**Kick-off: window cleaning robot**

People in flats can't safely reach the outside of fixed or high panes. We want a corded robot that holds itself on a window, moves over it and wipes it clean. We plan 30,000 a year.

**What it must do**
- Clean a square metre in five minutes, and wet the glass itself from 50 ml of water on board.
- Fit within 320 × 160 × 125 mm, so that it works behind a shutter, and weigh at most 1.2 kg dry.
- Stay on the pane for at least 15 minutes after the mains fails.
- Obey our infrared handset from either side of the glass.
- Have cloths that come off by hand for washing.
- Work outdoors in damp air up to 40 °C, for about 100 hours in its life.

**What it must mate with**
- Our outside adapter: 24 V, 4 A, with a 5.5 × 2.1 mm barrel plug. The robot may take 80 W in work.
- Our 6 mm safety rope, rated 150 kgf. A fall pulls 450 N on its fixing.
- A hand that pulls the robot off the glass with up to 65 N.

**Cost**
Factory cost is to stay under €40, without adapter and handset.

**What we can make**
We mould plastics for small appliances and assemble them with bought motors and electronics. We have no balancing machine, and our safety rule lets us charge no lithium cell with more than 0.3 A.

Please come back with a layout, the load cases behind it, and an honest list of what is still unproven.

## Design

**What keeps it on the glass**

At the limits of the brief the robot weighs 1.25 kg with water, or 12.3 N, and hangs by friction alone. So I need a strong push onto the pane, and it has to come from suction.

A tracked machine with a wiping frame is the obvious layout. But two belts of 25 mm would take 50 of the 160 mm of width, wipe nothing and mark the cleaned glass. I choose two turning pads that take turns as pivot and wiper, so everything that touches the pane also cleans it. Pads of 144 mm at 146 mm centres make the robot 290 × 144 mm.

Each pad is flat out to 128 mm, and I count on a sealed circle of 110 mm. At 2.8 kPa that gives 0.0095 m² × 2,800 = 27 N a disc, 53 N in all. The friction needed to hang is 12.3 / 53 = 0.23.

One fan or two? A second would add about 150 g of motor, another switch and more load on the battery. One fan in the middle, drawing on a chamber that opens into both discs, suits the cost aim better.

**A fan that stands in the handle**

The impeller is 63 mm across. At 23,000 rpm its rim runs at 76 m/s, and 0.43 × 1.2 × 76² gives about 3 kPa. A brushed 545 motor does this. Its 50 mm can stands upright from z = 50, measured from the glass, and reaches into the knob by which the user lifts the robot. The handle thus costs little extra height, and the top is at 110 mm.

The motor is wound for 12 V, so a four-cell pack can run it at full speed. The pack holds 14.8 V × 0.6 Ah = 8.9 Wh. At 2.8 kPa the fan should take about 37 W, which empties it in 14 minutes. At 2.2 kPa power falls with the 1.5th power of pressure to 26 W: 20 minutes, with 42 N and a needed friction of 0.29. So in a power cut the discs rest and the fan slows.

The impeller's nine blades are moulded on its back in PA6-GF30 and welded into grooves of a separate shroud, since a closed impeller can't leave a simple mould. Air rises past guide vanes in a PP-GF30 housing and leaves by twenty slots in the neck. A foam gasket on the housing's collar keeps this damp air from the boards.

**Turning the discs in 50 mm of depth**

With the body level, its weight acts 73 mm from the pivot: 12.3 × 0.073 = 0.90 N m, plus about 0.08 for the seal. Wiping should ask about 0.85, still to be tested.

A 385 motor standing over its disc needs 59 mm with its shaft, and from the case floor at z = 22 that ends at 81, above the deck at 71. So it lies down and drives through a worm. Two starts on 32 teeth, then 12 on 58, make 77.3 to 1. That gives 70 rpm and 0.020 × 77.3 × 0.69 = 1.07 N m; I rate the disc at 1.04, barely above the pivot's 0.98, and at 1.6 when stalled. Those 6% rest on a guessed friction, so the torque has to be measured, and the ratio raised if it falls short.

The worm's lead angle is 14°, where it passes about 73%. A single start on the same diameter would have 7° and pass 58%. At a friction of 0.08 neither would lock, so I lose no brake by it.

Walking needs little speed. A strip 144 mm wide asks for 23 mm/s, or one 60° swing every three seconds. The 70 rpm serves the scrubbing, at 0.53 m/s on the pad's rim.

The worm pushes along its axis with about 20 N, which a 683 ball bearing at its tip takes instead of the motor. The output shaft runs in two 688 bearings. Its weakest section, the 7 mm hexagon round an M4 thread, sees about 27 MPa at 1.6 N m. The big gear's teeth carry 1.6 / 0.0232 = 69 N over 7 mm of face. How the acetal pinion's roots bear that, warm and for 100 hours, has still to be worked out.

Both drives are the same assembly, one turned by 180°, so one set of moulds serves both. They lie inside the chamber, where the suction air cools them.

**Disc, seal and cloth**

The ABS wheel is moulded round a sintered stainless hub, because its hexagon has to carry the stall torque and be clamped by a screw. A nitrile lip seals wheel to chassis, and outside air presses it on. The pad ring clips to the wheel at any angle: five pointed keys find their way between 60 pointed ribs, and five barbs catch on a ledge that runs all round. The microfibre cloth has an elastic hem and peels off by hand. Air passes through its knit, which also filters it.

**Water, rope and handset**

The polypropylene tank has about 1,450 mm² × 32 mm = 46 ml below its lid, and a few more in its shelf and neck. A weighted pick-up on a soft hose follows the lowest side as the body swings. A diaphragm pump feeds a swirl insert that mists the glass beside the pad.

The rope ends in a ferrule and washer behind a 2.6 mm plate, which four ribs tie to the cover's end wall. The washer bears on about 60 mm², so 450 N makes 7.5 MPa. One infrared receiver looks through the pane; the other sits under a light guide in the top.

**Moulds, and where moulding isn't enough**

At 30,000 a year most of the rigid pieces we make are moulded. Chassis and cover are ABS with one slide each, with draft on walls and bosses. Gear case and lid are PA6-GF30; their output bearing seats are moulded 0.15 mm small in radius and bored, so that the outer rings slide in. The acetal idler is moulded and its worm teeth are hobbed. Worm and output shaft are turned. Gaskets are die-cut foam or, round the chamber, bought sponge strip, squeezed by 30%.

Motors, bearings, pump, battery, socket, switch, plugs and screws are bought. The €40 decides for brushed motors without encoders; a gyro gives the body's angle.

**Leads and order of assembly**

No wire crosses a turning joint. Each drive's leads leave the chamber through an 8 mm hole that passes the plug and is then shut by a split grommet. On the main board only the two like drives share a plug, so no swap does harm.

The drives go into the chassis first, then chamber lid, fan, tank, pump, battery and boards. The cover, built up with knob, rope, socket and button, is plugged in, lowered and screwed on from below. Seals, wheels, pads and filler cap come last. For service the pads come off, six screws then free the cover with the wheels on, and once the supply plug is pulled, the button's lead is long enough to lay it alongside.

**Check against the brief**

- *Size:* met by the robot itself, 290 × 144 × 110 mm of 320 × 160 × 125. The adapter's plug stands up from the deck, with about 54 mm left for it and its cable's bend, to be checked.
- *Mass:* met. Adding up the pieces gives about 1,020 g dry of the 1,200 allowed, and so it is rated; to be weighed.
- *Square metre in five minutes:* to be tested. The drives have speed to spare.
- *50 ml:* to be measured. It takes a fill into the neck, and some 4 ml stay behind with the body level, 10 ml with it upright.
- *15 minutes without mains:* 20 by calculation at 2.2 kPa, but only 14 at full suction, to which the fan returns if the gyro feels a slip. Then it is missed, and 37 W × 0.25 h / 14.8 V asks for a pack of at least 0.63 Ah; to be tested.
- *Handset from both sides:* to be tested. There is a receiver for each side.
- *Cloths off by hand:* not shown yet. It takes no tool, but the hem must stretch from 100 mm over a ring of 140, and the pull is to be measured.
- *40 °C and damp:* to be tested. I estimate the hottest connector at 84 °C in air of 45 °C, against its limit of 85. One degree is no margin on an estimate: it needs a higher rating or thicker leads.
- *100 hours:* to be tested, brushes first.
- *Adapter and plug:* met, by a 5.5 × 2.1 mm socket for 24 V and 5 A, against 4 A. *80 W:* met, by a limit in the controller. Ordinary work takes about 75 W with both drives at their rating. With the fan flat out as well it would be 3.9 A, or 94 W, and with both drives at their limit of 1.1 A even 4.6 A, more than the adapter gives. So the controller reads the adapter's current across a shunt and holds the whole robot to 80 W, or 3.3 A, by cutting the drives' current, never the fan's. With 55 W for the fan flat out and 2.4 W for pump and logic, that leaves the drives about 22 of their 36 W, and a level step may have to wait.
- *450 N on the rope:* 7.5 MPa under the washer is little for ABS, but the slotted plate's bending between its ribs has to be worked out. From there the pull passes from cover to chassis through their tongue and six screws, which won't share it evenly; a drop test must prove it.
- *65 N on the knob:* 16 N for each of its four screws, which bends the cover's 2 mm lugs with 16 × 4.1 / 6 = 11 MPa. ABS yields at about 40, so a straight pull is met; a slanting one has to be worked out. Whether the pad clips hold when a cloth sticks is to be tested.
- *€40:* not costed, and to be priced before release. One fan, like drives, brushed motors and no encoders serve it.

The weak spots that stay open: there is no brake, so grip depends on the pads alone, and walking needs a friction that I estimate at 0.5, which dirty wet glass may not give. Sure walking on such glass is therefore missed so far: a cloth has to be found by trial that grips it well enough, yet turns on clean glass within the drive's 1.04 N m. At the first slip the controller rests both discs, since hanging asks for only 0.23; but the gyro feels only turning, so a straight slide needs a sensor of its own, to be chosen and tested. The impeller is to be balanced in two planes to G6.3, running on its own motor. With our own means that is missed: we have to ask what a machine or the service costs for 30,000 fans a year, and you have to choose between them. At 0.3 A the battery charges in over two hours, and only while the fan rests. The controller therefore starts the fan only on a full pack, and after a power cut cleans no further until the pack is full again, or the next cut could drop the robot early. The pack can't fill on the pane, so once the mains is back the robot only walks, by the handset, to where a hand can reach it. A second cut on that way finds the pack part empty, and could still drop it early into its rope: the pack must grow to last through two cuts of 15 minutes, which takes 1.25 Ah at full suction. The model still lacks five things: that pack, the higher-rated connector or thicker leads, the sensor for slides, a cloth chosen by grip, and the machine or service for the balancing that its order of assembly asks for.

design.py (build123d, millimetres) builds the pieces and their assembly, and ends with product, the parts list, where each made piece names the folder of its shop programs. Its other words: bodies: what moves as one, the first standing still; joins: how the copies of a body hold; joints: a tree, each at 0 in the pose drawn; holds_by: the pair that keeps a setting, or hand, or load; flexible: thin and springy; stops: copies that meet at the end of a range; couples: gears, screws, belts and cables; followers: pushed along until they touch; cables: drawn only; order: each copy with the way it comes from, and how far; show: about six seconds of the product at work; stands: false if it is held, hung or bolted down; mounted: what a wall, door or bench holds; yearly: how many are made in a year; spec: the ratings, loads, sizes and flows of such a product; drives: what moves each axis; tools: tool points with their payload. Part 1 of 3:

FILE: design.py
"""Twin-disc window cleaning robot: a fan holds it on the glass, and two worm drives turn the pads on which it walks."""
from functools import cache
from math import acos, atan, cos, degrees, exp, hypot, pi, radians, sin, tan

from build123d import *


# ---------------------------------------------------------------- outside
DISC_X, PAD_R, PAD_H, CLOTH, PAD_MOUTH_R = 73, 72, 16, 2, 50
END_X, HALF_W, SEAM_Z, BASE_Z, WALL, CHASSIS_WALL = 66.5, 65.5, 48, 20, 2, 1.8
CHASSIS_LEAN, CHASSIS_ROUND, COVER_LEAN, CREASE = 5, 12.5, 17, 0.7
DECK_Z, DECK_DROP, DECK_R, DECK_SWELL = 71.3, 7.7, 60.7, 1.3  # the deck falls by DECK_DROP over DECK_R, less so amidships
MOUND_X, MOUND_Y, MOUND_Z, MOUND_POWER, MOUND_SWEEP = 43.8, 43, 80, 3, 4.4
DISH_Z, EYE_X, EYE_SLOT = 78.6, 40.3, (1.8, 4)
NECK_R, NECK_BORE_R = 26, 24.1
VENTS, VENT_PITCH, VENT_W, VENT_Z = 10, 3.2, 1.6, (80.5, 92)
KNOB_HALF, KNOB_POWER, RIM_Z, CAP_Z, TOP_Z, CAP_HALF = 35.8, 2.8, 102.6, 105.2, 110, 34.2
BOWL = [(91.5, 21, 2), (93.4, 25.6, 2.1), (95.2, 28.8, 2.35), (97.4, 31.7, 2.6), (100, 34, 2.75), (RIM_Z - 0.8, 35.1, 2.8)]  # z, half width, fullness
BOWL_ROOM = [(92.6, 19.8, 2), (94.7, 24.3, 2.1), (96.6, 27.6, 2.35), (98.7, 30.3, 2.6), (100.8, 32.3, 2.75), (RIM_Z + 0.4, 33.4, 2.8)]
BUTTON_X, RING_R, BUTTON_R, BUTTON_CROWN = 83, 11, 9.4, 0.6
FILLER, FILLER_TURN, FILLER_R, FILLER_TOP, FILLER_LIP = (-62.3, -26.3), 211, 12.9, 78, 0.8
TAB_W, TAB_END, TETHER_AT, TETHER_D, INLAY_X, INLAY_T = 13, 19.8, -15, 2, (13.6, 26.4), 1
SOCKET_X, SOCKET_D, SOCKET_NUT_AF, SOCKET_TURN, SOCKET_Z = -100.5, 8, 10, 40, 66.7
ROPE_D, ROPE_Z, ROPE_END, COLLAR_D, COLLAR_END = 6, 54.6, -139.7, 10, -132.8
NOZZLE_TURN, NOZZLE_Z, NOZZLE_D, NOZZLE_SEAT = 238.7, 35.3, 9.6, 63.8

# ---------------------------------------------------------------- disc drive, about the disc's axis
FLOOR_Z, CASE_Z = BASE_Z + CHASSIS_WALL, 22
SPUR_M, PINION_TEETH, GEAR_TEETH, SPUR_SHIFT = 0.8, 12, 58, 0.4
PINION_BACKLASH, GEAR_BACKLASH, WORM_BACKLASH = 0.06, 0.16, 0.1  # the big gear swells a little in the damp
# Worm, teeth and idler pin run in 1.5 g of synthetic gear grease for plastics (PAO and PTFE, NLGI 2), put in before the lid.
# At a friction of 0.08 the worm passes 73 % and the train 69 %; the mesh slides at 1.7 m/s and loses 3 W at the rated torque.
WORM_M, WORM_STARTS, LEAD_ANGLE, WORM_WHEEL_TEETH, WORM_L = 0.7, 2, 14, 32, 16  # normal module
WORM_D, WORM_WHEEL_D = WORM_M * WORM_STARTS / sin(radians(LEAD_ANGLE)), WORM_M * WORM_WHEEL_TEETH / cos(radians(LEAD_ANGLE))
LEAD, WORM_WHEEL_TIP_R = pi * WORM_D * tan(radians(LEAD_ANGLE)), WORM_WHEEL_D / 2 + WORM_M
RATIO, MOTOR_RPM = WORM_WHEEL_TEETH / WORM_STARTS * GEAR_TEETH / PINION_TEETH, 5400
IDLER_TURN, CENTRES = -66, SPUR_M * (PINION_TEETH + GEAR_TEETH) / 2
IDLER = (CENTRES * cos(radians(IDLER_TURN)), CENTRES * sin(radians(IDLER_TURN)))
WORM_Y, WORM_Z = IDLER[1] - (WORM_D + WORM_WHEEL_D) / 2, 37
WORM_X = IDLER[0] - 10
TIP_X, TIP_JOURNAL, TIP_BEARING_D, TIP_BEARING_W, TIP_SEAT_WALL = 19.8, 3, 7, 3, 1.25  # seat for the 683 ball bearing that carries the worm's tip and takes its thrust
MOTOR_X, MOTOR_WALL, MOTOR_D, MOTOR_L, MOTOR_PILOT, MOTOR_HOLES, MOTOR_SHAFT, MOTOR_REACH = -4.8, 2.4, 27.7, 38, 10, 16, 2.3, 18  # face and shaft of a 385 motor
CASE_R, IDLER_ROOM_R, CASE_WALL, CASE_SPLIT, CASE_TOP = 24.3, 12.9, 1.5, 33.5, 44.4
BEARING_D, BEARING_W, BEARING_Z, JOURNAL, CASE_BOSS_R = 16, 5, (19.6, 35.5), 8, 9.8  # seats for 688 ball bearings
BORE_R, BORE_STOCK, SEAT_FLOAT = BEARING_D / 2 + 0.01, 0.15, 0.2  # the inner rings are pressed on; the outer rings slide into bored seats, between two shoulders
SHAFT_Z, SHAFT_L, WHEEL_AF, GEAR_AF, WHEEL_HEX_L, GEAR_HEX_D, SHAFT_COLLAR_D = 11.3, 30, 7, 9, 8.5, 10.2, 12.2
GEAR_Z, GEAR_HUB_L, IDLER_Z, IDLER_L, PIN_Z, PIN_D = 25.3, 8.7, 25.4, 15, 22.9, 3
PINION_Z, WORM_WHEEL_W = (0.8, 8.6), 6
LID_SCREWS = [(27, -12), (22.5, 17.5), (-28.5, 0)]
CASE_SCREWS = [(30, -4), (-23.6, 18.5), (-26, -14.5)]
CASE_PEGS, PEG_HOLE, PEG_SLOT = [(15.7, 22.4), (-16.8, -21.5)], 2.1, 0.5  # the peg far from the idler has a slot
AIR_SLOTS, AIR_R = [(3, 28), (152, 46), (221, 28)], (26.5, 35.5)  # start and span in degrees; radii
WHEEL_R, WHEEL_Z, WHEEL_TOP, WHEEL_HUB_Z, SPOKES, CLIPS, CLIP_W = 48, 7, 17.5, 10.9, 10, 5, 7
HUB_AF, HUB_NOSE_D, STAR_Z, STAR_R, LOBE_R, LOBES, HUB_WASHER_T = WHEEL_AF + 0.06, 11.4, (12.6, 16), 7.3, 2, 5, 1.6  # the steel hub that the wheel is moulded round
GEAR_WEB_Z, GEAR_GATE_R, GEAR_GATE_TURNS = (3.5, 5.5), 9.5, (90, 210, 330)
RIM_RIBS, RIM_RIB_W, RIM_RIB_R, KEY_W, KEY_H = 60, 1.2, 45.2, 3.2, 4
SEAL_R, SEAL_SINK, LIP_R, LIP_PRELOAD, CLIP_LEDGE, CLIP_BITE, GRIP_R, GRIP_PIPS = (36.8, 40), 0.5, 44.2, 0.6, 14.6, 0.7, (54, 60), 30

# ---------------------------------------------------------------- vacuum chamber and fan
CHAMBER_X, CHAMBER_Y, CHAMBER_R, BAY_X, BAY_Y = 110, 26.5, 38.5, (14, 101), -55
RIB_Z, FLANGE_Z, FLANGE_T, LID_Z, LID_WALL = 32, 33.4, 1.8, 47, 1.4
FOAM_T, FOAM_GAP, GASKET_GROOVE, FLANGE_W = 2, 1.4, (1, 3.2), 4.1  # every foam gasket is squeezed by 30 %
WELL_R, WELL_Z, INLET_R, HUMP_R, HUMP_X = 34.2, 33.6, 12.8, 15.2, (28.7, 69.4)
FAN_Z, FAN_D, FAN_L, FAN_PILOT, FAN_HOLES, FAN_SHAFT, FAN_REACH = 50, 35.8, 50, 13, 25, 3.17, 15  # face and shaft of a 545 motor
FAN_VENT_R, FAN_VENT_D = 10.6, 4.6  # four vents in its face
FAN_FOOT_Z, FAN_FLANGE_R, FAN_COLLAR_R, FAN_COLLAR_Z, FAN_THROAT_Z, VANES = LID_Z + FOAM_GAP, 37.4, 26, 75, 58.4, 8
FAN_LEAD_TURNS, FAN_LEAD_D, COLLAR_GASKET_R = (-17, -27), 1.8, (25.5, 29)
LID_RIBS = [*(((x, -22), (x, 23)) for x in (48, 66, 84)), *(((44, y), (94, y)) for y in (-14, -4, 14)), *(((x, -2), (x, 23)) for x in (-48, -62)), *(((-44, y), (-66, y)) for y in (2, 12))]
IMPELLER_R, IMPELLER_Z, IMPELLER_BORE, BLADE_H, BLADES, EYE_R, SHROUD_T, BLADE_SINK = 31.6, 36.1, 3.12, 6.5, 9, 11, 1.4, 0.5


def both_ends(places):
    """The places at disc B and, turned by 180 degrees, at disc A."""
    return [(way * x, way * y) for way in (1, -1) for x, y in places]


def polar(r, angle):
    return r * cos(radians(angle)), r * sin(radians(angle))


CHAMBER_SCREWS = both_ends([(102.6, 31.8), (116.7, 14.1), (116.7, -14.1), (6.5, -45.3)])
DRIVE_SCREWS = both_ends([(DISC_X + x, y) for x, y in CASE_SCREWS])
FAN_SCREWS = both_ends([polar(41.5, 25), polar(41.5, -25)])
GROMMETS, GROMMET_HOLE, LEAD_PITCH = both_ends([(20.5, -45)]), 8, 2.2  # the hole passes a motor's plug
FAN_VENTS = [polar(FAN_VENT_R, angle) for angle in (35, 145, 215, 325)]
COVER_SCREWS, PILLAR_Z = both_ends([(112.5, 32.3), (112.5, -32.3), (1, -54.3)]), 53  # a driver passes the wheels
KNOB_SCREW_R, LUG_W = 21.3, 9
KNOB_SCREWS = [polar(KNOB_SCREW_R, angle) for angle in (45, 135, 225, 315)]
HOOK_Z, HOOK_R, COLLAR_R, GATE_FLAT = 97.5, 22.25, 22.6, CAP_HALF - 0.45

# ---------------------------------------------------------------- sprayer, battery and boards
TANK_X, TANK_Y, TANK_Z, TANK_WALL, TANK_SHELF_Z, TANK_SHELF_W, TANK_NECK_R = (-80, -9), (-59, -31.5), (23.5, 57), 1.5, 48, 28, 11
TANK_SCREWS, TANK_OUTLET, OUTLET_D, ELBOW_Z, NECK_LIP_R, NECK_LIP_Z = [(-69, -7), (-55, -7)], (sum(TANK_X) / 2, -46), 5, 61.5, 8.6, (72, 73.6)
PICK_UP_D, PICK_UP_L, PICK_UP_HOSE, PICK_UP_Z, PICK_UP_FREE, SMALL_BARB_L = 8, 11, (2, 1), 51.8, 11, 4  # the hose is free between its two barbs
VALVE_D, VALVE_L, VALVE_Z = 4, 6, FILLER_TOP - 1.6
PUMP_X, PUMP_Y, PUMP_Z, PUMP_W, PUMP_PORTS, STRAP_Y, STRAP_HOLES, STRAP_T = -83.5, -6, 55.2, 15.5, 7, 15, 24, 0.76
STRAP_Z = PUMP_Z + 6 + FOAM_GAP
STRAP_SCREWS = [(PUMP_X + way * STRAP_HOLES / 2, STRAP_Y) for way in (-1, 1)]
HOSE_D, HOSE_BORE, BARB_D, BARB_RIDGE_D, BARB_BORE, BARB_L = 4.5, 2.5, 3, 3.4, 1.3, 5.5
BATTERY_AT, BATTERY_L, BATTERY_W = (55.5, 45.3), 53, 28.6
ANCHOR_X, ANCHOR_T, ANCHOR_Z, GROMMET_BORE, LEAD_GRIP = -123.3, 2.6, 48.5, 5.7, (-101.5, 22, 51.5)
WASHER_X, WASHER_T, FERRULE_D, FERRULE_L = ANCHOR_X + ANCHOR_T / 2 - 0.05, 1.6, 11, 10
MAIN_Z, MAIN_T, MAIN_SCREWS, PRESSURE_PORT = 52.4, 1.6, [(56, 3), (101, 22), (96, -36)], (103, 5)
GUIDE_FOOT_Z, GUIDE_PAD_Z, GUIDE_FLANGE = MAIN_Z + MAIN_T + 5.5, 77.2, (4, 8, 1.2)  # the light guide ends just over the upper receiver's lens
MAIN_OUTLINE = [(44, -22), (75, -22), (75, -44), (103, -44), (103, -23), (116, -23), (122, -10), (122, 10), (116, 23), (105, 23), (105, 28), (44, 28),
                (44, 5.5), (37.5, 5.5), (37.5, -5.5), (44, -5.5)]  # the tongue carries the upper receiver
KEY_Z, SMALL_T, KEY_SCREWS = 61.5, 1, [(0, 14.5), (0, -14.5)]
KEY_OUTLINE = [(-21, -8), (-12, -8), (-12, -18), (12, -18), (12, 18), (-12, 18), (-12, 8), (-21, 8)]
EYE_BOARD_AT, EYE_BOARD_Z, EYE_SCREWS, EYE_WINDOW = (15.5, 52), 28.5, [(-7.3, 2.5), (7.3, 2.5)], (0, 2)
EYE_OUTLINE = [(-10.5, -7.5), (10.5, -7.5), (10.5, 6.5), (-10.5, 6.5)]
BOARD_HOLE, BOARD_ROUND, BUTTON_FOOT, EAR_T = 2.4, 1, 65.8, 1
SWITCH_H, SWITCH_TRAVEL, SWITCH_PRELOAD = 5, 1.3, 0.4  # the preload takes up the tolerances, and keeps the button from rattling
PLUNGER_TOP, BUTTON_TRAVEL = SWITCH_H - SWITCH_PRELOAD, SWITCH_TRAVEL - SWITCH_PRELOAD
SERIES = {"ZH": (1.5, 2.25, 6, 3.7), "PH": (2, 1.95, 7.6, 4.8), "XH": (2.5, 2.45, 11.5, 6.1), "VH": (3.96, 1.95, 15.4, 8.5),
          "Micro-Fit": (3, 3.3, 9.9, 5.6)}  # JST and Molex headers: pitch, side, depth, height
SUPPLY_PEG, SUPPLY_PEG_D = 4.6, 3  # behind the mouth of the Micro-Fit header
MAIN_PLUGS = {  # series, ways, middle of the mouth, and the way it faces; only the two like drives share a plug, so that no swap does harm
    "supply": ("Micro-Fit", 2, (50, 28), 90), "drive A": ("PH", 2, (60, 28), 90), "eye": ("PH", 3, (69, 28), 90), "pump": ("ZH", 2, (78, 28), 90),
    "battery": ("XH", 5, (89.7, 28), 90), "fan": ("VH", 2, (50, -22), -90), "drive B": ("PH", 2, (62, -22), -90), "button": ("PH", 4, (83, -44), -90)}
KEY_PLUG, EYE_PLUG = (-21, 0), (0, -4)
PILOT = {2.2: 1.7, 2.6: 2, 2.9: 2.3}  # cored holes for the thread-forming screws
CLEAR = {2.2: 2.4, 2.6: 2.9, 2.9: 3.2}
BOSS_D = {2.2: 4.6, 2.6: 5.4, 2.9: 6}
CORNER_R, ROOT_R = 0.7, 0.5  # inside the mouldings: where walls meet, and at the roots of ribs and bosses
SHUT_OFF = 3.5  # the lean of edges along which the halves of a mould shut on each other

UP, DOWN = (Align.CENTER, Align.CENTER, Align.MIN), (Align.CENTER, Align.CENTER, Align.MAX)
FILLER_PLACE = Pos(*FILLER) * Rot(0, 0, FILLER_TURN)  # x runs along the cap's tab
NOZZLE_PLACE = Pos(-END_X, 0, NOZZLE_Z) * Rot(0, 0, NOZZLE_TURN) * Pos(NOZZLE_SEAT, 0, 0) * Rot(0, 90, 0)  # z points outward
DRIVES = [Rot(0, 0, 180) * Pos(DISC_X, 0, 0), Pos(DISC_X, 0, 0)]  # A, B
MOTOR_PLACE = Pos(MOTOR_X, WORM_Y, WORM_Z) * Rot(0, 90, 0)


# ================================================================ sketches and features that many pieces use
def outline(corners, plane=Plane.XY):
    """A polygon; a third number rounds that corner."""
    with BuildSketch(plane) as sketch:
        turn = sum(a[0] * b[1] - a[1] * b[0] for a, b in zip(corners, [*corners[1:], corners[0]]))
        Polygon(*[c[:2] for c in (corners if turn > 0 else corners[::-1])], align=None)
        for x, y, radius in (c for c in corners if len(c) == 3):
            fillet(sketch.vertices().sort_by_distance((x, y))[0], radius)
    return sketch.sketch


def section(*corners):
    """Half a section (radius, z) to revolve."""
    return outline(corners, Plane.XZ)


def bar(start, end, width, round_ends=False):
    """A strip between two points."""
    run = Vector(end) - Vector(start)
    with BuildSketch() as sketch:
        with Locations(Pos((Vector(start) + Vector(end)) / 2) * Rot(0, 0, -run.get_signed_angle(Vector(1, 0), Vector(0, 0, 1)))):
            SlotCenterToCenter(run.length, width) if round_ends else Rectangle(run.length, width)
    return sketch.sketch


def prism(sketch, root, tip, draft=1):
    """A sketch drawn out from z = root to z = tip, narrowing by its draft."""
    face = sketch.faces()[0]
    face = face if face.normal_at().Z > 0 else -face
    solid = Solid.extrude_taper(face, (0, 0, abs(tip - root)), draft) if draft else Solid.extrude(face, (0, 0, abs(tip - root)))
    return Pos(0, 0, root) * (solid if tip > root else solid.mirror(Plane.XY))


def pins(places, root, tip, d, draft=1):
    """Round bosses or cored holes from z = root to their free end at z = tip, which is d across."""
    length, planes = abs(tip - root), [Plane((x, y, root), z_dir=(0, 0, tip - root)) for x, y in places]
    if not draft:
        return [Solid.make_cylinder(d / 2, length, plane) for plane in planes]
    return [Solid.make_cone(d / 2 + length * tan(radians(draft)), d / 2, length, plane) for plane in planes]


def pilots(places, mouth, end, screw):
    """Cored holes for thread-forming screws, with a lead-in."""
    way = 1 if end > mouth else -1
    return pins(places, mouth, end, PILOT[screw] - 0.08, 0.55) + pins(places, mouth, mouth + 0.4 * way, PILOT[screw] - 0.1, 45)


def at_level(edges, z):
    return edges.filter_by_position(Axis.Z, z - 0.01, z + 0.01).filter_by(Plane.XY)


def hexagon(across_flats, turn=0):
    with BuildSketch() as sketch:
        RegularPolygon(across_flats / 2, 6, major_radius=False, rotation=turn)
    return sketch.sketch


def squircle_point(half_x, half_y, power, angle):
    r = (abs(cos(angle) / half_x) ** power + abs(sin(angle) / half_y) ** power) ** (-1 / power)
    return Vector(r * cos(angle), r * sin(angle))


def loop(points):
    return Wire([Edge.make_spline(points, periodic=True, parameters=list(range(len(points) + 1)))])


def squircle(z, half, power=KNOB_POWER, half_y=None):
    """A square with bowed sides: power 2 is a circle."""
    return Face(loop([squircle_point(half, half_y or half, power, k * pi / 24) + Vector(0, 0, z) for k in range(48)]))


def gear_outline(module, teeth, backlash, shift=0.0, helix=0):
    """Involute teeth at 20 degrees, seen along the axis; the first lies on +x."""
    slant = cos(radians(helix))
    pressure, pitch_r = atan(tan(radians(20)) / slant), module * teeth / 2 / slant
    base, tip, root = pitch_r * cos(pressure), pitch_r + module * (1 + shift), pitch_r - module * (1.25 - shift)
    thickness = module * (pi / 2 / slant + 2 * shift * tan(pressure)) - backlash

    def flank(r, side, tooth):
        angle = acos(min(base / r, 1))
        half = thickness / 2 / pitch_r + tan(pressure) - pressure - tan(angle) + angle
        return polar(r, degrees(side * half) + 360 * tooth / teeth)

    middle, edges = (max(base, root) + tip) / 2, []
    for k in range(teeth):
        edges += [Edge.make_three_point_arc(flank(root, -1, k), flank(middle, -1, k), flank(tip, -1, k)),
                  Edge.make_line(flank(tip, -1, k), flank(tip, 1, k)),
                  Edge.make_three_point_arc(flank(tip, 1, k), flank(middle, 1, k), flank(root, 1, k)),
                  Edge.make_line(flank(root, 1, k), flank(root, -1, k + 1))]
    return Face(Wire(edges))


# ================================================================ the skin
def deck_height(x, y):
    drop = DECK_DROP - DECK_SWELL * cos(pi / 2 * min(abs(x) / END_X, 1)) ** 2
    return DECK_Z - drop * (hypot(max(abs(x) - END_X, 0), y) / DECK_R) ** 2


def deck_plane(x, y, lift=0.0):
    """The plane that touches the deck at x, y, moved up by lift."""
    normal = (deck_height(x - 0.5, y) - deck_height(x + 0.5, y), deck_height(x, y - 0.5) - deck_height(x, y + 0.5), 1)
    return Plane((x, y, deck_height(x, y) + lift), z_dir=normal)


def placed(place, plane):
    return Plane(place * plane.location)


def inlay_plane(lift):
    middle = (FILLER_PLACE * Pos(INLAY_X[1] - 2, 0)).position
    return deck_plane(middle.X, middle.Y, lift)


def deck(wall, low):
    """The crowned deck and the mound that sweeps up from it, as one loft from the mound's edge out and down to z = low."""
    rings = [[] for _ in range(15)]
    for k in range(64):
        start = squircle_point(MOUND_X - 0.55 * wall, MOUND_Y - 0.55 * wall, MOUND_POWER, k * pi / 32)
        way, near, far = start.normalized(), 0, 120
        for _ in range(40):
            run = (near + far) / 2
            end = start + way * run
            near, far = (run, far) if deck_height(end.X, end.Y) - wall > low else (near, run)
        rise = MOUND_Z - deck_height(start.X, start.Y)
        for i, ring in enumerate(rings):
            s = i / (len(rings) - 1)
            out = 14 * s + (run - 14) * s**3
            p = start + way * out
            ring.append(Vector(p.X, p.Y, deck_height(p.X, p.Y) + rise * exp(-out / MOUND_SWEEP) * (1 - s**4) - wall))
    return Solid.make_loft([loop(ring) for ring in rings])


def body_outline(half_width):
    with BuildSketch() as sketch:
        SlotCenterToCenter(2 * END_X, 2 * half_width)
    return sketch.sketch


def dish(wall=0.0):
    """The hollow in the mound, in which the neck stands."""
    edge = squircle(MOUND_Z + 0.1 - wall, MOUND_X + 0.2, MOUND_POWER, MOUND_Y + 0.2)
    return Solid.make_loft([squircle(DISH_Z - wall, 27.5, 2).outer_wire(), edge.outer_wire()], True)


def crease_bevel():
    """What the narrow bevel takes off the crease between deck and side: a ring that follows the crease up and down."""
    lean, stations = tan(radians(COVER_LEAN)), [(END_X * k / 6, 90) for k in range(-6, 6)] + [(END_X, 90 - 10 * k) for k in range(18)]
    rings = [[], [], []]
    for x, angle in stations + [(-x, angle + 180) for x, angle in stations]:
        z = DECK_Z
        for _ in range(8):
            r = HALF_W - (z - SEAM_Z) * lean
            z = deck_height(x + polar(r, angle)[0], polar(r, angle)[1])
        on_deck, on_side = Vector(r - CREASE, z + CREASE * 2 * DECK_DROP / DECK_R), Vector(r + CREASE * lean, z - CREASE)
        for ring, p in zip(rings, (2 * on_deck - on_side, 2 * on_side - on_deck, Vector(r + 2, z + 2))):
            ring.append(Vector(x, 0, p.Y) + Vector(polar(p.X, angle)))
    loops = [Edge.make_spline(ring, periodic=True) for ring in rings]
    return Solid(Shell([Face.make_surface_from_curves(a, b) for a, b in zip(loops, [*loops[1:], loops[0]])])).fix()


@cache
def cover_body(wall=0.0):
    """The cover as a solid; with a wall, the room inside it."""
    low = 61 - wall
    side = prism(body_outline(HALF_W - 1.1 * wall), SEAM_Z, MOUND_Z + 2, COVER_LEAN)
    with BuildPart() as body:
        add(side)
        split(bisect_by=Plane.XY.offset(low), keep=Keep.BOTTOM)
        add(side & deck(wall, low))
        add(dish(wall), mode=Mode.SUBTRACT)
        if not wall:
            add(crease_bevel(), mode=Mode.SUBTRACT)
    return body.part


def cover_room():
    """The room inside the cover, rounded behind the crease"""
    with BuildPart() as room:
        add(cover_body(WALL))
        under_deck = room.faces().filter_by(GeomType.BSPLINE).sort_by(SortBy.AREA)[-1]
        fillet([edge for edge in under_deck.edges() if (edge @ 0.5).Z < DECK_Z - DECK_DROP + DECK_SWELL], WALL / 2)
        # the collar that holds the tank down on its gasket
        add(pins([FILLER], 74, TANK_Z[1] + TANK_WALL + FOAM_GAP, 2 * TANK_NECK_R + 3.8, 0.6), mode=Mode.SUBTRACT)
        fillet(room.edges(Select.NEW), CORNER_R)
    return room.part


@cache
def chassis_body(wall=0.0, top=SEAM_Z):
    """The chassis as a solid; with a wall, the room inside it."""
    half_width = HALF_W - wall + (top - SEAM_Z) * tan(radians(CHASSIS_LEAN))
    with BuildPart() as body:
        add(prism(body_outline(half_width), top, BASE_Z + wall, CHASSIS_LEAN))
        fillet(body.edges().group_by(Axis.Z)[0], CHASSIS_ROUND - wall)
    return body.part


def crown(wall=0.0):
    """The knob's cap as a solid; with a wall, the room under it."""
    half, edge_z = CAP_HALF - wall, CAP_Z + 1.3
    rings = [squircle(CAP_Z - wall, half), squircle(CAP_Z + 0.8 - wall, half - 0.5)]
    for part in (0.955, 0.9, 0.82, 0.72, 0.6, 0.48, 0.36, 0.24, 0.12, 0.03):
        rings.append(squircle(TOP_Z - wall - (TOP_Z - edge_z) * (part / 0.955) ** 2.2, half * part, 2 + (KNOB_POWER - 2) * part**0.7))
    return Solid.make_loft([ring.outer_wire() for ring in rings])


@cache
def chamber_outline(grow=0.0):
    """The vacuum chamber's inner wall: it runs from disc to disc, round the fan, and out to a bay for each motor."""
    bay = outline([(BAY_X[0], 0), (BAY_X[0], BAY_Y, 6), (BAY_X[1], BAY_Y, 22), (BAY_X[1], 0)])
    with BuildSketch() as sketch:
        RectangleRounded(2 * CHAMBER_X, 2 * CHAMBER_Y, 16)
        Circle(CHAMBER_R)
        with PolarLocations(0, 2):
            add(bay)
        for corner in both_ends([(BAY_X[0], -36), (BAY_X[1], -25), (28, CHAMBER_Y)]):
            fillet(sketch.vertices().sort_by_distance(corner)[0], 5.5)
        if grow:
            offset(amount=grow)
    return sketch.sketch


# ================================================================ shells
def pillar_bores():
    return pins(COVER_SCREWS, BASE_Z - 1, PILLAR_Z - 1.8, 6, 0.75)


def nozzle_flat(play=0.0):
    """The flat that turns the jet toward the glass"""
    return prism(bar((2.9 + play, 0), (5, 0), 8), 0, -4, 0)


def nozzle_seat():
    with BuildPart() as seat:
        revolve(section((0, -3), (3.5, -3), (3.5, -0.3), (3.8, 0), (NOZZLE_D / 2 + 0.2, 0), (NOZZLE_D / 2 + 0.3, 4), (0, 4)), Axis.Z)
        add(nozzle_flat(0.05), mode=Mode.SUBTRACT)
    return NOZZLE_PLACE * seat.part


@cache
def make_chassis():
    eye = Vector(EYE_BOARD_AT)
    eye_screws = [(eye.X + x, eye.Y + y) for x, y in EYE_SCREWS]
    root = BASE_Z + 0.5
    with BuildPart() as chassis:
        # the chamber's sealing rib and the bosses of its lid, the drives, the cover and the lower receiver
        add(prism(chamber_outline(3.3), root, RIB_Z))
        add(prism(chamber_outline(1.3), RIB_Z, root), mode=Mode.SUBTRACT)
        add(pins(CHAMBER_SCREWS, root, FLANGE_Z, BOSS_D[2.6]))
        for x, y in CHAMBER_SCREWS:
            foot = chamber_outline(2.6).wire().closest_points((x, y, 0))[0]
            add(prism(bar((foot.X, foot.Y), (x, y), 3.4), root, RIB_Z - 1.2))
        add(pins(DRIVE_SCREWS, root, CASE_SPLIT - 2, BOSS_D[2.6]))
        add(pins(COVER_SCREWS, root, PILLAR_Z + 1, 8.6, 0.75))
        add(pins(eye_screws, root, EYE_BOARD_Z, BOSS_D[2.2]))
        for x, y in COVER_SCREWS:
            foot = Vector(max(-END_X, min(END_X, x)), 0)
            add(prism(bar((x, y), foot + (Vector(x, y) - foot).normalized() * 66, 1.4), root, SEAM_Z - 4, 0.5))
        # ribs that seat the battery and the tank
        for way in (-1, 1):
            x = BATTERY_AT[0] + way * (BATTERY_L / 2 + 1.1)
            add(prism(bar((x, 35), (x, 66), 1.4), root, 31, 0.5))
            x = sum(TANK_X) / 2 + way * 18
            add(prism(bar((x, -38), (x, -53), 1.4), root, TANK_Z[0], 0.5))
        add(chassis_body(1, 70), mode=Mode.INTERSECT)
        # the shell, with a rebate for the cover's tongue
        add(chassis_body() - chassis_body(CHASSIS_WALL, SEAM_Z + 1))
        fillet(chassis.edges(Select.NEW), ROOT_R)
        add(prism(body_outline(HALF_W - 1.05), SEAM_Z, SEAM_Z - 1.6, 3) - prism(body_outline(HALF_W - 3), SEAM_Z, SEAM_Z - 1.6, 0), mode=Mode.SUBTRACT)
        # at each disc: the seal's groove, the gear case's pilot hole and the air slots
        groove = section((SEAL_R[0] - 0.2, BASE_Z), (SEAL_R[1] + 0.2, BASE_Z), (SEAL_R[1] + 0.1, BASE_Z + SEAL_SINK), (SEAL_R[0] - 0.1, BASE_Z + SEAL_SINK))
        for place in DRIVES:
            add(place * Solid.revolve(groove.face(), 360, Axis.Z), mode=Mode.SUBTRACT)
            for start, span in AIR_SLOTS:
                slot = section((AIR_R[0], BASE_Z - 1), (AIR_R[1], BASE_Z - 1), (AIR_R[1], FLOOR_Z + 0.1), (AIR_R[0], FLOOR_Z + 0.1))
                add(place * Rot(0, 0, start) * Solid.revolve(slot.face(), span, Axis.Z), mode=Mode.SUBTRACT)
        for x, y in both_ends([(121.5, y) for y in (-3.5, 0, 3.5)]):  # slots that let water and the sounder's tone out
            add(prism(bar((x - 1.4, y), (x + 1.4, y), 1.6, True), BASE_Z - 1, BASE_Z + 6, 0), mode=Mode.SUBTRACT)
        add(pins(both_ends([(DISC_X, 0)]), FLOOR_Z + 0.1, BASE_Z - 0.1, 2 * CASE_BOSS_R + 0.2, 3), mode=Mode.SUBTRACT)
        add(pins([(eye.X + EYE_WINDOW[0], eye.Y + EYE_WINDOW[1])], FLOOR_Z + 2, BASE_Z - 0.1, 5, 0), mode=Mode.SUBTRACT)
        add(nozzle_seat(), mode=Mode.SUBTRACT)
        add(pillar_bores() + pins(COVER_SCREWS, PILLAR_Z - 2, PILLAR_Z + 0.5, CLEAR[2.9], 0), mode=Mode.SUBTRACT)
        add(pins(COVER_SCREWS, PILLAR_Z + 1.1, PILLAR_Z, BOSS_D[2.9] + 0.2, 10), mode=Mode.SUBTRACT)
        add(pilots(CHAMBER_SCREWS, FLANGE_Z, FLOOR_Z + 1, 2.6) + pilots(DRIVE_SCREWS, CASE_SPLIT - 2, FLOOR_Z, 2.6), mode=Mode.SUBTRACT)
        add(pilots(eye_screws, EYE_BOARD_Z, FLOOR_Z + 0.2, 2.2), mode=Mode.SUBTRACT)
    return chassis.part


def inlay_pocket(grow=0.0):
    start, end = INLAY_X
    with BuildSketch() as sketch:
        add(outline([(start - grow, -6.7 - grow, 1), (end, -6.7 - grow), (end, 6.7 + grow), (start - grow, 6.7 + grow, 1)]))
        with Locations((end, 0)):
            Circle(6.7 + grow)
    return sketch.sketch


def cover_hollows():
    """What is sunk into the cover from outside: the inlay's pocket and the nut's pocket."""
    pocket = (FILLER_PLACE * prism(inlay_pocket(0.1), 72, 60)).split(inlay_plane(-2), Keep.TOP)
    return [pocket, Pos(SOCKET_X, 0) * prism(hexagon(SOCKET_NUT_AF + 0.3, SOCKET_TURN), 72, SOCKET_Z)]


def rope_hole():
    return Solid.make_cylinder(ROPE_D / 2 + 1, 10, Plane((-135, 0, ROPE_Z), z_dir=(1, 0, 0)))


def filler_hole():
    return pins([FILLER], TANK_Z[1], 74, 2 * TANK_NECK_R + 0.5, 0.6)


def filler_swell():
    """The deck sweeps up to a low lip round the filler."""
    r = TANK_NECK_R + 0.5
    with BuildPart() as swell:
        with BuildSketch(Plane.XZ):
            with BuildLine():
                RadiusArc((r + 0.3, FILLER_LIP), (r + 2.2, -0.6), -3.5)
                Polyline((r + 2.2, -0.6), (0, -0.6), (0, FILLER_LIP), (r + 0.3, FILLER_LIP))
            make_face()
        revolve(axis=Axis.Z)
    return deck_plane(*FILLER).location * swell.part


def eye_slot(grow=0.0):
    with BuildSketch() as sketch:
        RectangleRounded(EYE_SLOT[0] + 2 * grow, EYE_SLOT[1] + 2 * grow, 0.5 + grow)
    return sketch.sketch


@cache
def make_cover():
    key_screws = [(BUTTON_X + x, y) for x, y in KEY_SCREWS]
    key_top, nose, (grip_x, grip_y, grip_z) = KEY_Z + SMALL_T + EAR_T, KNOB_SCREW_R - 2.6, LEAD_GRIP
    tether = tuple((FILLER_PLACE * Pos(TETHER_AT, 0)).position)[:2]
    lug = outline([(nose, -2, 1.5), (NECK_BORE_R, -LUG_W / 2), (30, -LUG_W / 2), (30, LUG_W / 2), (NECK_BORE_R, LUG_W / 2), (nose, 2, 1.5)])
    with BuildPart() as cover:
        # bosses, ribs and pads under the deck
        add(pins(COVER_SCREWS, 70, PILLAR_Z, BOSS_D[2.9]) + pins(key_screws, 72, key_top, BOSS_D[2.2]) + pins([(SOCKET_X, 0)], 72, SOCKET_Z - 2, 14))
        add((FILLER_PLACE * prism(inlay_pocket(1.8), 72, 60)).split(inlay_plane(-3.6), Keep.TOP))
        for x in (BATTERY_AT[0] - 12, BATTERY_AT[0] + 12):
            add(prism(bar((x, 48), (x, 66), 1.3), 70, FLOOR_Z + FOAM_T + BATTERY_W + 0.3, 0.5))
        for x, y in both_ends([(24, -61.5), (42, -61.5), (60, -61.5)]):
            add(prism(bar((x, y - 3), (x, y + 3), 1.3), 70, SEAM_Z + 2, 0.5))
        # a flat land for the gasket that seals the fan's collar to the cover
        add(pins([(0, 0)], DISH_Z, FAN_COLLAR_Z + FOAM_GAP, 2 * COLLAR_GASKET_R[1] + 0.6))
        # a fork that grips the socket's leads
        add(prism(bar((grip_x - 5, grip_y), (grip_x + 5, grip_y), 1.5), 69, grip_z - 2, 0.5))
        jaws = outline([(grip_x - 1.9, grip_z + 1.5, 0.9), (grip_x + 1.9, grip_z + 1.5, 0.9), (grip_x + 1.9, grip_z - 1), (grip_x + 2.6, grip_z - 2),
                        (grip_x - 2.6, grip_z - 2), (grip_x - 1.9, grip_z - 1)], Plane.XZ.offset(-grip_y))
        extrude(jaws, 1, both=True, mode=Mode.SUBTRACT)
        # the plate that the rope's washer pulls against, tied into deck and end wall
        add(prism(bar((ANCHOR_X, -12), (ANCHOR_X, 12), ANCHOR_T), 66, ANCHOR_Z, 0.5))
        for y in (-11.2, -7, 7, 11.2):
            add(prism(bar((ANCHOR_X, y), (-END_X - HALF_W, y), 1.6), 66, ANCHOR_Z, 0.5))
        slot = outline([(-3.15, ROPE_Z + 3.2, 3), (3.15, ROPE_Z + 3.2, 3), (3.3, ANCHOR_Z), (-3.3, ANCHOR_Z)], Plane.YZ.offset(ANCHOR_X))
        extrude(slot, ANCHOR_T, both=True, mode=Mode.SUBTRACT)
        add(cover_body(1), mode=Mode.INTERSECT)
        # the shell and its tongue
        add(cover_body() - cover_room())
        add(prism(body_outline(HALF_W - 1.2), SEAM_Z, SEAM_Z - 1.4, 3) - prism(body_outline(HALF_W - 1.1 * WALL), SEAM_Z, SEAM_Z - 1.4, 0))
        add(filler_swell())
        add(cover_hollows(), mode=Mode.SUBTRACT)
        # the opening for the fan motor, with four lugs that clock the neck and take its screws
        with BuildSketch(Plane.XY.offset(DISH_Z - WALL - 0.5)):
            Circle(NECK_BORE_R + 1.3)
            with PolarLocations(0, 4, 45):
                add(lug, mode=Mode.SUBTRACT)
            with Locations(*KNOB_SCREWS):
                Circle(CLEAR[2.2] / 2)
        extrude(amount=5, mode=Mode.SUBTRACT)
        add(pins([(BUTTON_X, 0)], 66, 74, 2 * RING_R + 0.2, 0) + filler_hole(), mode=Mode.SUBTRACT)
        add(pins([(SOCKET_X, 0)], 60, 70, SOCKET_D + 0.2, 0) + [rope_hole()], mode=Mode.SUBTRACT)
        add(pins([tether], 66, 78, TETHER_D + 0.2, 0), mode=Mode.SUBTRACT)
        for places, mouth, screw in ((COVER_SCREWS, PILLAR_Z, 2.9), (key_screws, key_top, 2.2)):
            for place in places:
                add(pilots([place], mouth, deck_height(*place) - 1.7, screw), mode=Mode.SUBTRACT)
        # the round behind the mound's edge, and a flat land for the light guide
        fillet(cover.edges().filter_by_position(Axis.Z, MOUND_Z - WALL - 0.2, MOUND_Z - WALL + 0.2).sort_by(SortBy.LENGTH)[-1], WALL / 2)
        add(prism(bar((EYE_X - GUIDE_FLANGE[0] / 2, 0), (MOUND_X, 0), GUIDE_FLANGE[1] + 0.4), MOUND_Z - 1.5, GUIDE_PAD_Z))
        add(Pos(EYE_X, 0) * prism(eye_slot(), GUIDE_PAD_Z - 1, MOUND_Z + 1, 0), mode=Mode.SUBTRACT)
    return cover.part


# ================================================================ knob
def neck_bore():
    return pins([(0, 0)], 97, DISH_Z - 3, 2 * NECK_BORE_R - 0.1, 0.6)[0]


def vents():
    """The exhaust slots, front and back."""
    blade = prism(outline([(-VENT_W / 2 + 0.15, 17), (VENT_W / 2 - 0.15, 17), (VENT_W / 2 + 0.1, 30), (-VENT_W / 2 - 0.1, 30)]), *VENT_Z, 0)  # drafted for its slide
    with BuildPart() as slots:
        with PolarLocations(0, 2), GridLocations(VENT_PITCH, 0, VENTS, 1):
            add(blade)
    return slots.part


def post_bores():
    return pins(KNOB_SCREWS, RIM_Z + 0.5, DISH_Z + 9, 2.4, 0.55)


@cache
def make_neck():
    with BuildPart() as neck:
        with BuildSketch(Plane.XZ):
            with BuildLine():
                ThreePointArc((NECK_R + 0.5, DISH_Z), (NECK_R, 86), (NECK_R + 0.7, 95))
                Polyline((NECK_R + 0.7, 95), (0, 95), (0, DISH_Z - 1.8), (NECK_BORE_R + 1, DISH_Z - 1.8), (NECK_BORE_R + 1.2, DISH_Z), (NECK_R + 0.5, DISH_Z))
            make_face()
        revolve(axis=Axis.Z)
        loft([squircle(*row) for row in BOWL])
        fillet(neck.edges(Select.NEW), WALL / 2)  # under the knob
        extrude(neck.faces().sort_by(Axis.Z)[-1], RIM_Z - BOWL[-1][0])
        loft([squircle(*row) for row in BOWL_ROOM], mode=Mode.SUBTRACT)
        add(neck_bore(), mode=Mode.SUBTRACT)
        add(vents(), mode=Mode.SUBTRACT)
        # gaps in the spigot for the cover's lugs
        for x, y in KNOB_SCREWS:
            add(prism(bar((x, y), (1.5 * x, 1.5 * y), LUG_W + 0.4), DISH_Z, DISH_Z - 3, 0), mode=Mode.SUBTRACT)
    return neck.part


@cache
def make_knob_rim():
    web_z, web_under = RIM_Z + 0.4, RIM_Z - 1.2
    ribs = [prism(bar((KNOB_SCREW_R + 0.6, way * 1.7), (29.5, way * 6), 1.3), RIM_Z, HOOK_Z + 0.4) for way in (-1, 1)]
    with BuildPart() as rim:
        loft([squircle(RIM_Z, KNOB_HALF), squircle(CAP_Z, KNOB_HALF - 0.1), squircle(CAP_Z + 0.8, CAP_HALF + 0.7)], ruled=True)
        loft([squircle(CAP_Z, CAP_HALF + 0.1), squircle(CAP_Z + 1, CAP_HALF + 0.2)], ruled=True, mode=Mode.SUBTRACT)
        loft([squircle(web_z, CAP_HALF - 1), squircle(CAP_Z + 0.1, CAP_HALF - 0.8)], ruled=True, mode=Mode.SUBTRACT)
        # the web that centres it in the neck, the collar that the cap hooks under, and four screw posts, each with two ribs
        fillet(at_level(rim.edges(), web_z), 2 * CORNER_R)
        loft([squircle(web_under, 32.2), squircle(RIM_Z, 32.8)], ruled=True)
        add(pins([(0, 0)], RIM_Z, HOOK_Z, 2 * COLLAR_R + 2.6) + [place * rib for place in PolarLocations(0, 4, 45) for rib in ribs])
        fillet(at_level(rim.edges(Select.NEW), web_under), ROOT_R)
        add(pins([(0, 0)], HOOK_Z - 0.1, web_z + 0.1, 2 * COLLAR_R - 0.15, 0.7), mode=Mode.SUBTRACT)
        add(pins(KNOB_SCREWS, web_z, DISH_Z, BOSS_D[2.2] + 0.3, 0.55))
        add(pilots(KNOB_SCREWS, DISH_Z, DISH_Z + 9.5, 2.2) + post_bores(), mode=Mode.SUBTRACT)
    return rim.part


@cache
def make_knob_cap():
    arm, barb = HOOK_R, COLLAR_R + 0.4
    hook = section((arm - 1.1, HOOK_Z - 2.2), (arm - 0.2, HOOK_Z - 2.2), (barb, HOOK_Z - 0.5), (barb, HOOK_Z - 0.05), (arm, HOOK_Z - 0.05),
                   (arm, CAP_Z), (barb, CAP_Z), (barb + 0.1, CAP_Z + 2.4), (arm - 1.3, CAP_Z + 2.4))
    with BuildPart() as one_hook:
        extrude(hook, 4, both=True)
        add(prism(bar((18, 0), (26, 0), 6), CAP_Z + 3, HOOK_Z - 3), mode=Mode.INTERSECT)
    with BuildPart() as cap:
        add(crown())
        add(crown(1.6), mode=Mode.SUBTRACT)
        split(bisect_by=Plane.XZ.offset(-GATE_FLAT), keep=Keep.TOP)  # a flat, lower than the rim's top, leaves room for the gate's stub
        with PolarLocations(0, 4):  # hooks
            add(one_hook.part)
    return cap.part


# ================================================================ fittings in the cover
def ring_slots():
    """Four slots for the button's wings, and between them pockets for the lamps."""
    foot, reach = KEY_Z + SMALL_T, RING_R + 0.5
    return [*(prism(bar(polar(-reach, angle), polar(reach, angle), 4), foot, BUTTON_FOOT + 1.2, SHUT_OFF) for angle in (0, 90)),
            *(prism(bar(polar(-13, angle), polar(13, angle), 3.6), foot, foot + 1.3, 3) for angle in (45, 135))]


@cache
def make_light_ring():
    foot = KEY_Z + SMALL_T
    with BuildPart() as ring:
        revolve(section((BUTTON_R + 0.2, foot), (RING_R + 0.1, foot), (RING_R - 0.05, 72), (BUTTON_R + 0.35, 72)), Axis.Z)
        split(bisect_by=placed(Pos(-BUTTON_X, 0), deck_plane(BUTTON_X, 0, 0.1)), keep=Keep.BOTTOM)
        # ears, slots and pockets
        y = KEY_SCREWS[0][1]
        with PolarLocations(0, 2):
            add(prism(outline([(-4.2, BUTTON_R), (4.2, BUTTON_R), (4.2, y + 2.7, 3), (-4.2, y + 2.7, 3)]), foot, foot + EAR_T, 0))
        add(pins([(0, 0)], foot, foot + EAR_T, 2 * BUTTON_R + 0.42, 0) + pins(KEY_SCREWS, foot, foot + 2, CLEAR[2.2], 0), mode=Mode.SUBTRACT)
        add(ring_slots(), mode=Mode.SUBTRACT)
    return ring.part


@cache
def make_button():
    foot, top = BUTTON_FOOT, placed(Pos(-BUTTON_X, 0), deck_plane(BUTTON_X, 0, 1.5))
    crown_r = BUTTON_R**2 / 2 / BUTTON_CROWN
    with BuildPart() as button:
        add(pins([(0, 0)], foot, 74, 2 * BUTTON_R - 0.3))
        with Locations(top.offset(BUTTON_CROWN / 2 - crown_r).location * Rot(90, 0, 0)):
            Sphere(crown_r, mode=Mode.INTERSECT)
        fillet(button.faces().sort_by(Axis.Z)[-1].edges(), 0.6)
        # four wings that keep it in, and on which it rocks when pressed off centre; the stem that presses the switch
        for angle in (0, 90):
            add(prism(bar(polar(-RING_R, angle), polar(RING_R, angle), 3), foot, foot + 1.2, 0))
        add(pins([(0, 0)], foot - 0.1, 74, 2 * BUTTON_R - 3.1)[0].split(top.offset(-1.6), Keep.BOTTOM), mode=Mode.SUBTRACT)
        add(pins([(0, 0)], 71.2, KEY_Z + SMALL_T + PLUNGER_TOP, 2.4))
    return button.part


@cache
def make_light_guide():
    """It fills the slot in the dish, and leads the handset's infrared down to the receiver."""
    width, length, thickness = GUIDE_FLANGE
    flange = GUIDE_PAD_Z - thickness
    with BuildPart() as guide:
        add(Pos(EYE_X, 0) * prism(eye_slot(-0.03), GUIDE_PAD_Z, MOUND_Z, 0.6))
        add(dish(), mode=Mode.SUBTRACT)
        add(prism(bar((EYE_X, -length / 2), (EYE_X, length / 2), width), flange, GUIDE_PAD_Z))
        add(Pos(EYE_X, 0) * prism(eye_slot(0.3), flange, GUIDE_FOOT_Z, 0.6))
    return guide.part


def between(solid, low, high):
    return solid.split(low, Keep.TOP).split(high, Keep.BOTTOM)


@cache
def make_filler_cap():
    plug_r, bead_r, (lip_low, mouth), under = NECK_LIP_R + 0.2, NECK_LIP_R + 0.75, NECK_LIP_Z, FILLER_TOP - 1.4
    with BuildPart() as cap:
        # the lid with its pointed ear, and a step lower the tab by which it is pulled
        with BuildSketch(Plane.XY.offset(under)) as lid:
            Circle(FILLER_R)
            add(outline([(TETHER_AT + 5, 3.8), (TETHER_AT - 4.8, 0, 1.7), (TETHER_AT + 5, -3.8)]))
            fillet([v for v in lid.vertices() if -FILLER_R - 0.1 < v.X < -1], 4)
        extrude(amount=FILLER_TOP - under)
        fillet(cap.faces().sort_by(Axis.Z)[-1].edges(), 0.4)
        with BuildSketch(Plane.XY.offset(under - 0.6)) as tab:
            Circle(FILLER_R - 0.1)
            add(outline([(0, -TAB_W / 2), (TAB_END, -TAB_W / 2, 2), (TAB_END, TAB_W / 2, 2), (0, TAB_W / 2)]))
            fillet([v for v in tab.vertices() if 1 < v.X < FILLER_R], 3)
        extrude(amount=1.2)
        # the plug is squeezed in the lip of the tank's neck, and its bead snaps under that lip
        revolve(section((0, under), (TANK_NECK_R - 0.5, under), (TANK_NECK_R - 0.5, mouth), (plug_r, mouth), (plug_r, lip_low), (bead_r, lip_low), (bead_r, lip_low - 0.8),
                        (plug_r - 0.6, lip_low - 3), (0, lip_low - 3)), Axis.Z)
        add(pins([(0, 0)], lip_low - 3, VALVE_Z, 2 * plug_r - 4), mode=Mode.SUBTRACT)
        # the vent, over a socket for its valve; the vent is 1.3 across
        add(pins([(0, 0)], VALVE_Z, VALVE_Z - VALVE_L / 2, VALVE_D + 3))
        add(pins([(0, 0)], VALVE_Z - VALVE_L, VALVE_Z, VALVE_D - 0.2, 0) + pins([(0, 0)], VALVE_Z, FILLER_TOP, 1.3, 0), mode=Mode.SUBTRACT)
        # the tether slides in a hole of the deck, until its bead stops it
        with Locations((TETHER_AT, 0)):
            add(Solid.revolve(section((0, under), (TETHER_D / 2, under), (TETHER_D / 2, 63), (TETHER_D / 2 + 0.5, 63), (0.6, 60.8), (0, 60.8)).face(), 360, Axis.Z))
    return cap.part


def inlay_outline():
    start = INLAY_X[0] + 0.3 - INLAY_X[1]
    with BuildSketch() as sketch:
        add(outline([(start, -6.4, 1), (0, -6.4), (0, 6.4), (start, 6.4, 1)]))
        Circle(6.4)
    return sketch.sketch


def make_inlay():
    with BuildPart() as inlay:
        extrude(inlay_outline(), INLAY_T)
    return inlay.part

@cache
def make_rope_grommet():
    """Along x, with its origin on the rope's axis; its groove leans with the cover's end wall."""
    lean = radians(COVER_LEAN)
    wall = Plane((-END_X - HALF_W + (ROPE_Z - SEAM_Z) * tan(lean), 0, 0), z_dir=(cos(lean), 0, -sin(lean)))
    with BuildPart() as grommet:
        with BuildSketch(Plane.YZ.offset(COLLAR_END)):
            Circle(COLLAR_D / 2)
        extrude(amount=10)
        fillet(grommet.faces().sort_by(Axis.X)[0].edges(), 0.8)
        split(bisect_by=wall.offset(3.3), keep=Keep.BOTTOM)
        with BuildSketch(Plane.YZ.offset(COLLAR_END)):
            Circle(COLLAR_D)
            Circle(ROPE_D / 2 + 1.04, mode=Mode.SUBTRACT)
        add(between(extrude(amount=12, mode=Mode.PRIVATE).solid(), wall, wall.offset(2.2)), mode=Mode.SUBTRACT)
        with BuildSketch(Plane.YZ.offset(COLLAR_END)):
            Circle(GROMMET_BORE / 2)
        extrude(amount=12, mode=Mode.SUBTRACT)
    return grommet.part


# ================================================================ chamber and fan
def hump(radius, start, end):
    """The cover over a drive motor."""
    with BuildPart() as cover:
        with BuildSketch(Plane.YZ.offset(start)):
            with Locations((WORM_Y, WORM_Z)):
                Circle(radius)
        extrude(amount=end - start)
        add(prism(bar((start, WORM_Y), (end, WORM_Y), 50), LID_Z - LID_WALL - (radius < HUMP_R + 1), WORM_Z + 20, 3), mode=Mode.INTERSECT)
    return cover.part


def well(wall):
    """The lower half of the fan's casing, sunk into the chamber lid."""
    with BuildPart() as room:
        revolve(section((0, LID_Z + 1), (WELL_R + wall + 0.05, LID_Z + 1), (WELL_R + wall - 0.25, WELL_Z - wall, 3 + wall), (0, WELL_Z - wall)), Axis.Z)
    return room.part


@cache
def make_chamber_lid():
    under = LID_Z - LID_WALL
    with BuildPart() as lid:
        add(prism(chamber_outline(LID_WALL), FLANGE_Z, LID_Z))
        fillet(lid.faces().sort_by(Axis.Z)[-1].edges(), 1.2)
        add(prism(chamber_outline(FLANGE_W), FLANGE_Z, FLANGE_Z + FLANGE_T, 0))
        fillet(at_level(lid.edges(Select.NEW), FLANGE_Z + FLANGE_T), CORNER_R)
        for x, y in CHAMBER_SCREWS:
            foot = chamber_outline(2).wire().closest_points((x, y, 0))[0]
            add(prism(bar((foot.X, foot.Y), (x, y), 6.4) + Pos(x, y) * Face(Wire.make_circle(3.2)), FLANGE_Z, FLANGE_Z + FLANGE_T, 0))
        # the tongue that goes inside the chassis's rib and a low lip outside it make the gasket's groove
        add(prism(chamber_outline(FLANGE_W), FLANGE_Z, RIB_Z + 0.2, 0) - prism(chamber_outline(GASKET_GROOVE[1]), FLANGE_Z, RIB_Z + 0.2, 0))
        add(prism(chamber_outline(GASKET_GROOVE[0]), FLANGE_Z, RIB_Z - 1.4, 2))
        with PolarLocations(0, 2):
            add(hump(HUMP_R + LID_WALL, HUMP_X[0] - LID_WALL, HUMP_X[1] + LID_WALL))
        fillet(at_level(lid.edges(Select.NEW), LID_Z), ROOT_R)
        add(prism(chamber_outline(), RIB_Z - 1.5, under, 0.7), mode=Mode.SUBTRACT)
        fillet(at_level(lid.edges(), under), CORNER_R)
        with PolarLocations(0, 2):
            add(hump(HUMP_R, *HUMP_X), mode=Mode.SUBTRACT)
        fillet([edge for edge in lid.edges(Select.LAST) if edge.bounding_box().size.Z > 1], ROOT_R)
        # the fan's well and its inlet funnel
        add(well(LID_WALL).split(Plane.XY.offset(LID_Z - 0.5), Keep.BOTTOM))
        fillet(at_level(lid.edges(Select.NEW), under), CORNER_R)
        add(pins([(0, 0)], WELL_Z - 1, WELL_Z - 3.6, 2 * INLET_R + 5))
        fillet(lid.edges(Select.NEW), CORNER_R)
        add(well(0), mode=Mode.SUBTRACT)
        revolve(section((0, WELL_Z + 0.1), (INLET_R, WELL_Z + 0.1), (INLET_R + 0.1, WELL_Z - 2.2), (INLET_R + 1.4, WELL_Z - 3.7), (0, WELL_Z - 3.7)), Axis.Z, mode=Mode.SUBTRACT)
        # a grid of ribs over each disc, against the vacuum
        ribs = [prism(bar(start, end, 1.1), LID_Z - 0.5, LID_Z + 1.2, 3) for start, end in LID_RIBS]
        ribs += [prism(bar((FILLER[0] - 7, -22), (FILLER[0] + 7, -22), 1.1), LID_Z - 0.5, TANK_SHELF_Z - 0.1, 3)]  # takes the push on the filler cap
        # bosses for fan, board, tank and pump; the pump's cradle; the pressure port; holes for the motor leads
        bosses = pins(FAN_SCREWS, LID_Z - 0.5, FAN_FOOT_Z, BOSS_D[2.6]) + pins(MAIN_SCREWS, LID_Z - 0.5, MAIN_Z, BOSS_D[2.2])
        bosses += pins(TANK_SCREWS, LID_Z - 0.5, TANK_Z[1], BOSS_D[2.6]) + pins(STRAP_SCREWS, LID_Z - 0.5, STRAP_Z, BOSS_D[2.6])
        cradle = [prism(bar((PUMP_X - 9.5, y), (PUMP_X + 9.5, y), 1.2), LID_Z - 0.5, PUMP_Z - 2, 0.6) - Pos(PUMP_X, PUMP_Y, PUMP_Z) * pump_motor(0.1) for y in (STRAP_Y - 5, STRAP_Y + 5)]
        add(ribs + bosses + cradle)
        fillet(at_level(lid.edges(Select.NEW), LID_Z), ROOT_R)
        add(pins(FAN_SCREWS, LID_Z - 0.5, FAN_FOOT_Z - 8.6, BOSS_D[2.6] - 0.4) + pins([PRESSURE_PORT], LID_Z - 0.5, LID_Z + 2.2, 6, 3))
        fillet(at_level(lid.edges(Select.NEW), under) + at_level(lid.edges(Select.NEW), LID_Z), ROOT_R)
        add(pilots(FAN_SCREWS, FAN_FOOT_Z, FAN_FOOT_Z - 7.2, 2.6) + pilots(MAIN_SCREWS, MAIN_Z, LID_Z - 0.3, 2.2), mode=Mode.SUBTRACT)
        add(pilots(TANK_SCREWS, TANK_Z[1], LID_Z, 2.6) + pilots(STRAP_SCREWS, STRAP_Z, LID_Z + 0.5, 2.6), mode=Mode.SUBTRACT)
        add(pins(CHAMBER_SCREWS, FLANGE_Z - 0.1, FLANGE_Z + 2, CLEAR[2.6], 0) + pins(GROMMETS, under - 0.1, LID_Z + 0.1, GROMMET_HOLE, 0), mode=Mode.SUBTRACT)
        add(pins([PRESSURE_PORT], under - 0.1, LID_Z + 3, 3, 0), mode=Mode.SUBTRACT)
    return lid.part


def make_fan_gasket():
    with BuildPart() as gasket:
        Cylinder(FAN_FLANGE_R + 0.1, FOAM_T, align=UP)
        Hole(WELL_R + 0.1)
    return gasket.part


def make_collar_gasket():
    """It seals the fan's collar to the cover, so that all the damp exhaust leaves by the neck."""
    with BuildPart() as gasket:
        Cylinder(COLLAR_GASKET_R[1], FOAM_T, align=UP)
        Hole(COLLAR_GASKET_R[0])
    return gasket.part


@cache
def make_fan_housing():
    foot, r, plate = FAN_FOOT_Z, WELL_R, FAN_Z - 2.5
    with BuildPart() as housing:
        revolve(section((r - 1.3, foot - 2.2), (r - 0.2, foot - 2.2), (r, foot, ROOT_R), (FAN_FLANGE_R, foot), (FAN_FLANGE_R, foot + 1.6), (r + 0.2, foot + 1.6, CORNER_R),
                        (r, 58.4, 3.5), (FAN_COLLAR_R + 1.9, 60.1, 1), (FAN_COLLAR_R + 1.6, FAN_COLLAR_Z), (FAN_COLLAR_R + 0.3, FAN_COLLAR_Z),
                        (FAN_COLLAR_R, FAN_THROAT_Z), (r - 1.55, 57, 2)), Axis.Z)
        # the motor's cup hangs on guide vanes, which take the swirl out of the air
        revolve(section((FAN_PILOT / 2 + 0.1, plate), (FAN_D / 2 + 1.6, plate, 1), (FAN_D / 2 + 1.8, FAN_THROAT_Z), (FAN_D / 2 + 0.4, FAN_THROAT_Z),
                        (FAN_D / 2 + 0.15, FAN_Z, CORNER_R), (FAN_PILOT / 2 + 0.1, FAN_Z)), Axis.Z)
        vane = prism(bar((FAN_D / 2 + 1, 0), (r - 0.9, 0), 1.4), FAN_THROAT_Z, plate + 1.2, 0.7)
        vane -= Solid.revolve(section((r - 4, 58.5), (r, 56.4), (r, 58.5)).face(), 360, Axis.Z)
        with PolarLocations(0, VANES):
            add(vane)
        fillet([edge for edge in housing.edges(Select.NEW) if edge.bounding_box().size.Z > 0.1], ROOT_R)
        for x, y in FAN_SCREWS:
            add(prism(bar((0.87 * x, 0.87 * y), (x, y), 6.4) + Pos(x, y) * Face(Wire.make_circle(3.2)), foot, foot + 1.6, 0))
        add(pins(FAN_SCREWS, foot, foot + 2, CLEAR[2.6], 0) + pins(both_ends([(0, FAN_HOLES / 2)]), plate, FAN_Z, 3.4, 0), mode=Mode.SUBTRACT)
        # the impeller's back draws cooling air down through the motor and these holes
        add(pins(FAN_VENTS, plate, FAN_Z, FAN_VENT_D + 0.4, 0), mode=Mode.SUBTRACT)
        # each of the motor's leads fills a slot under the collar's gasket
        for angle in FAN_LEAD_TURNS:
            add(prism(bar(polar(FAN_COLLAR_R - 1, angle), polar(FAN_COLLAR_R + 3, angle), FAN_LEAD_D + 0.1), FAN_COLLAR_Z, FAN_COLLAR_Z - FAN_LEAD_D - 0.6, 0), mode=Mode.SUBTRACT)
    return housing.part


def blade_outline(width):
    with BuildSketch() as blade:
        SlotArc(Edge.make_three_point_arc(polar(EYE_R + 2.4, 0), polar(21, -29), polar(IMPELLER_R - 1.7, -52)), width)
    return blade.sketch
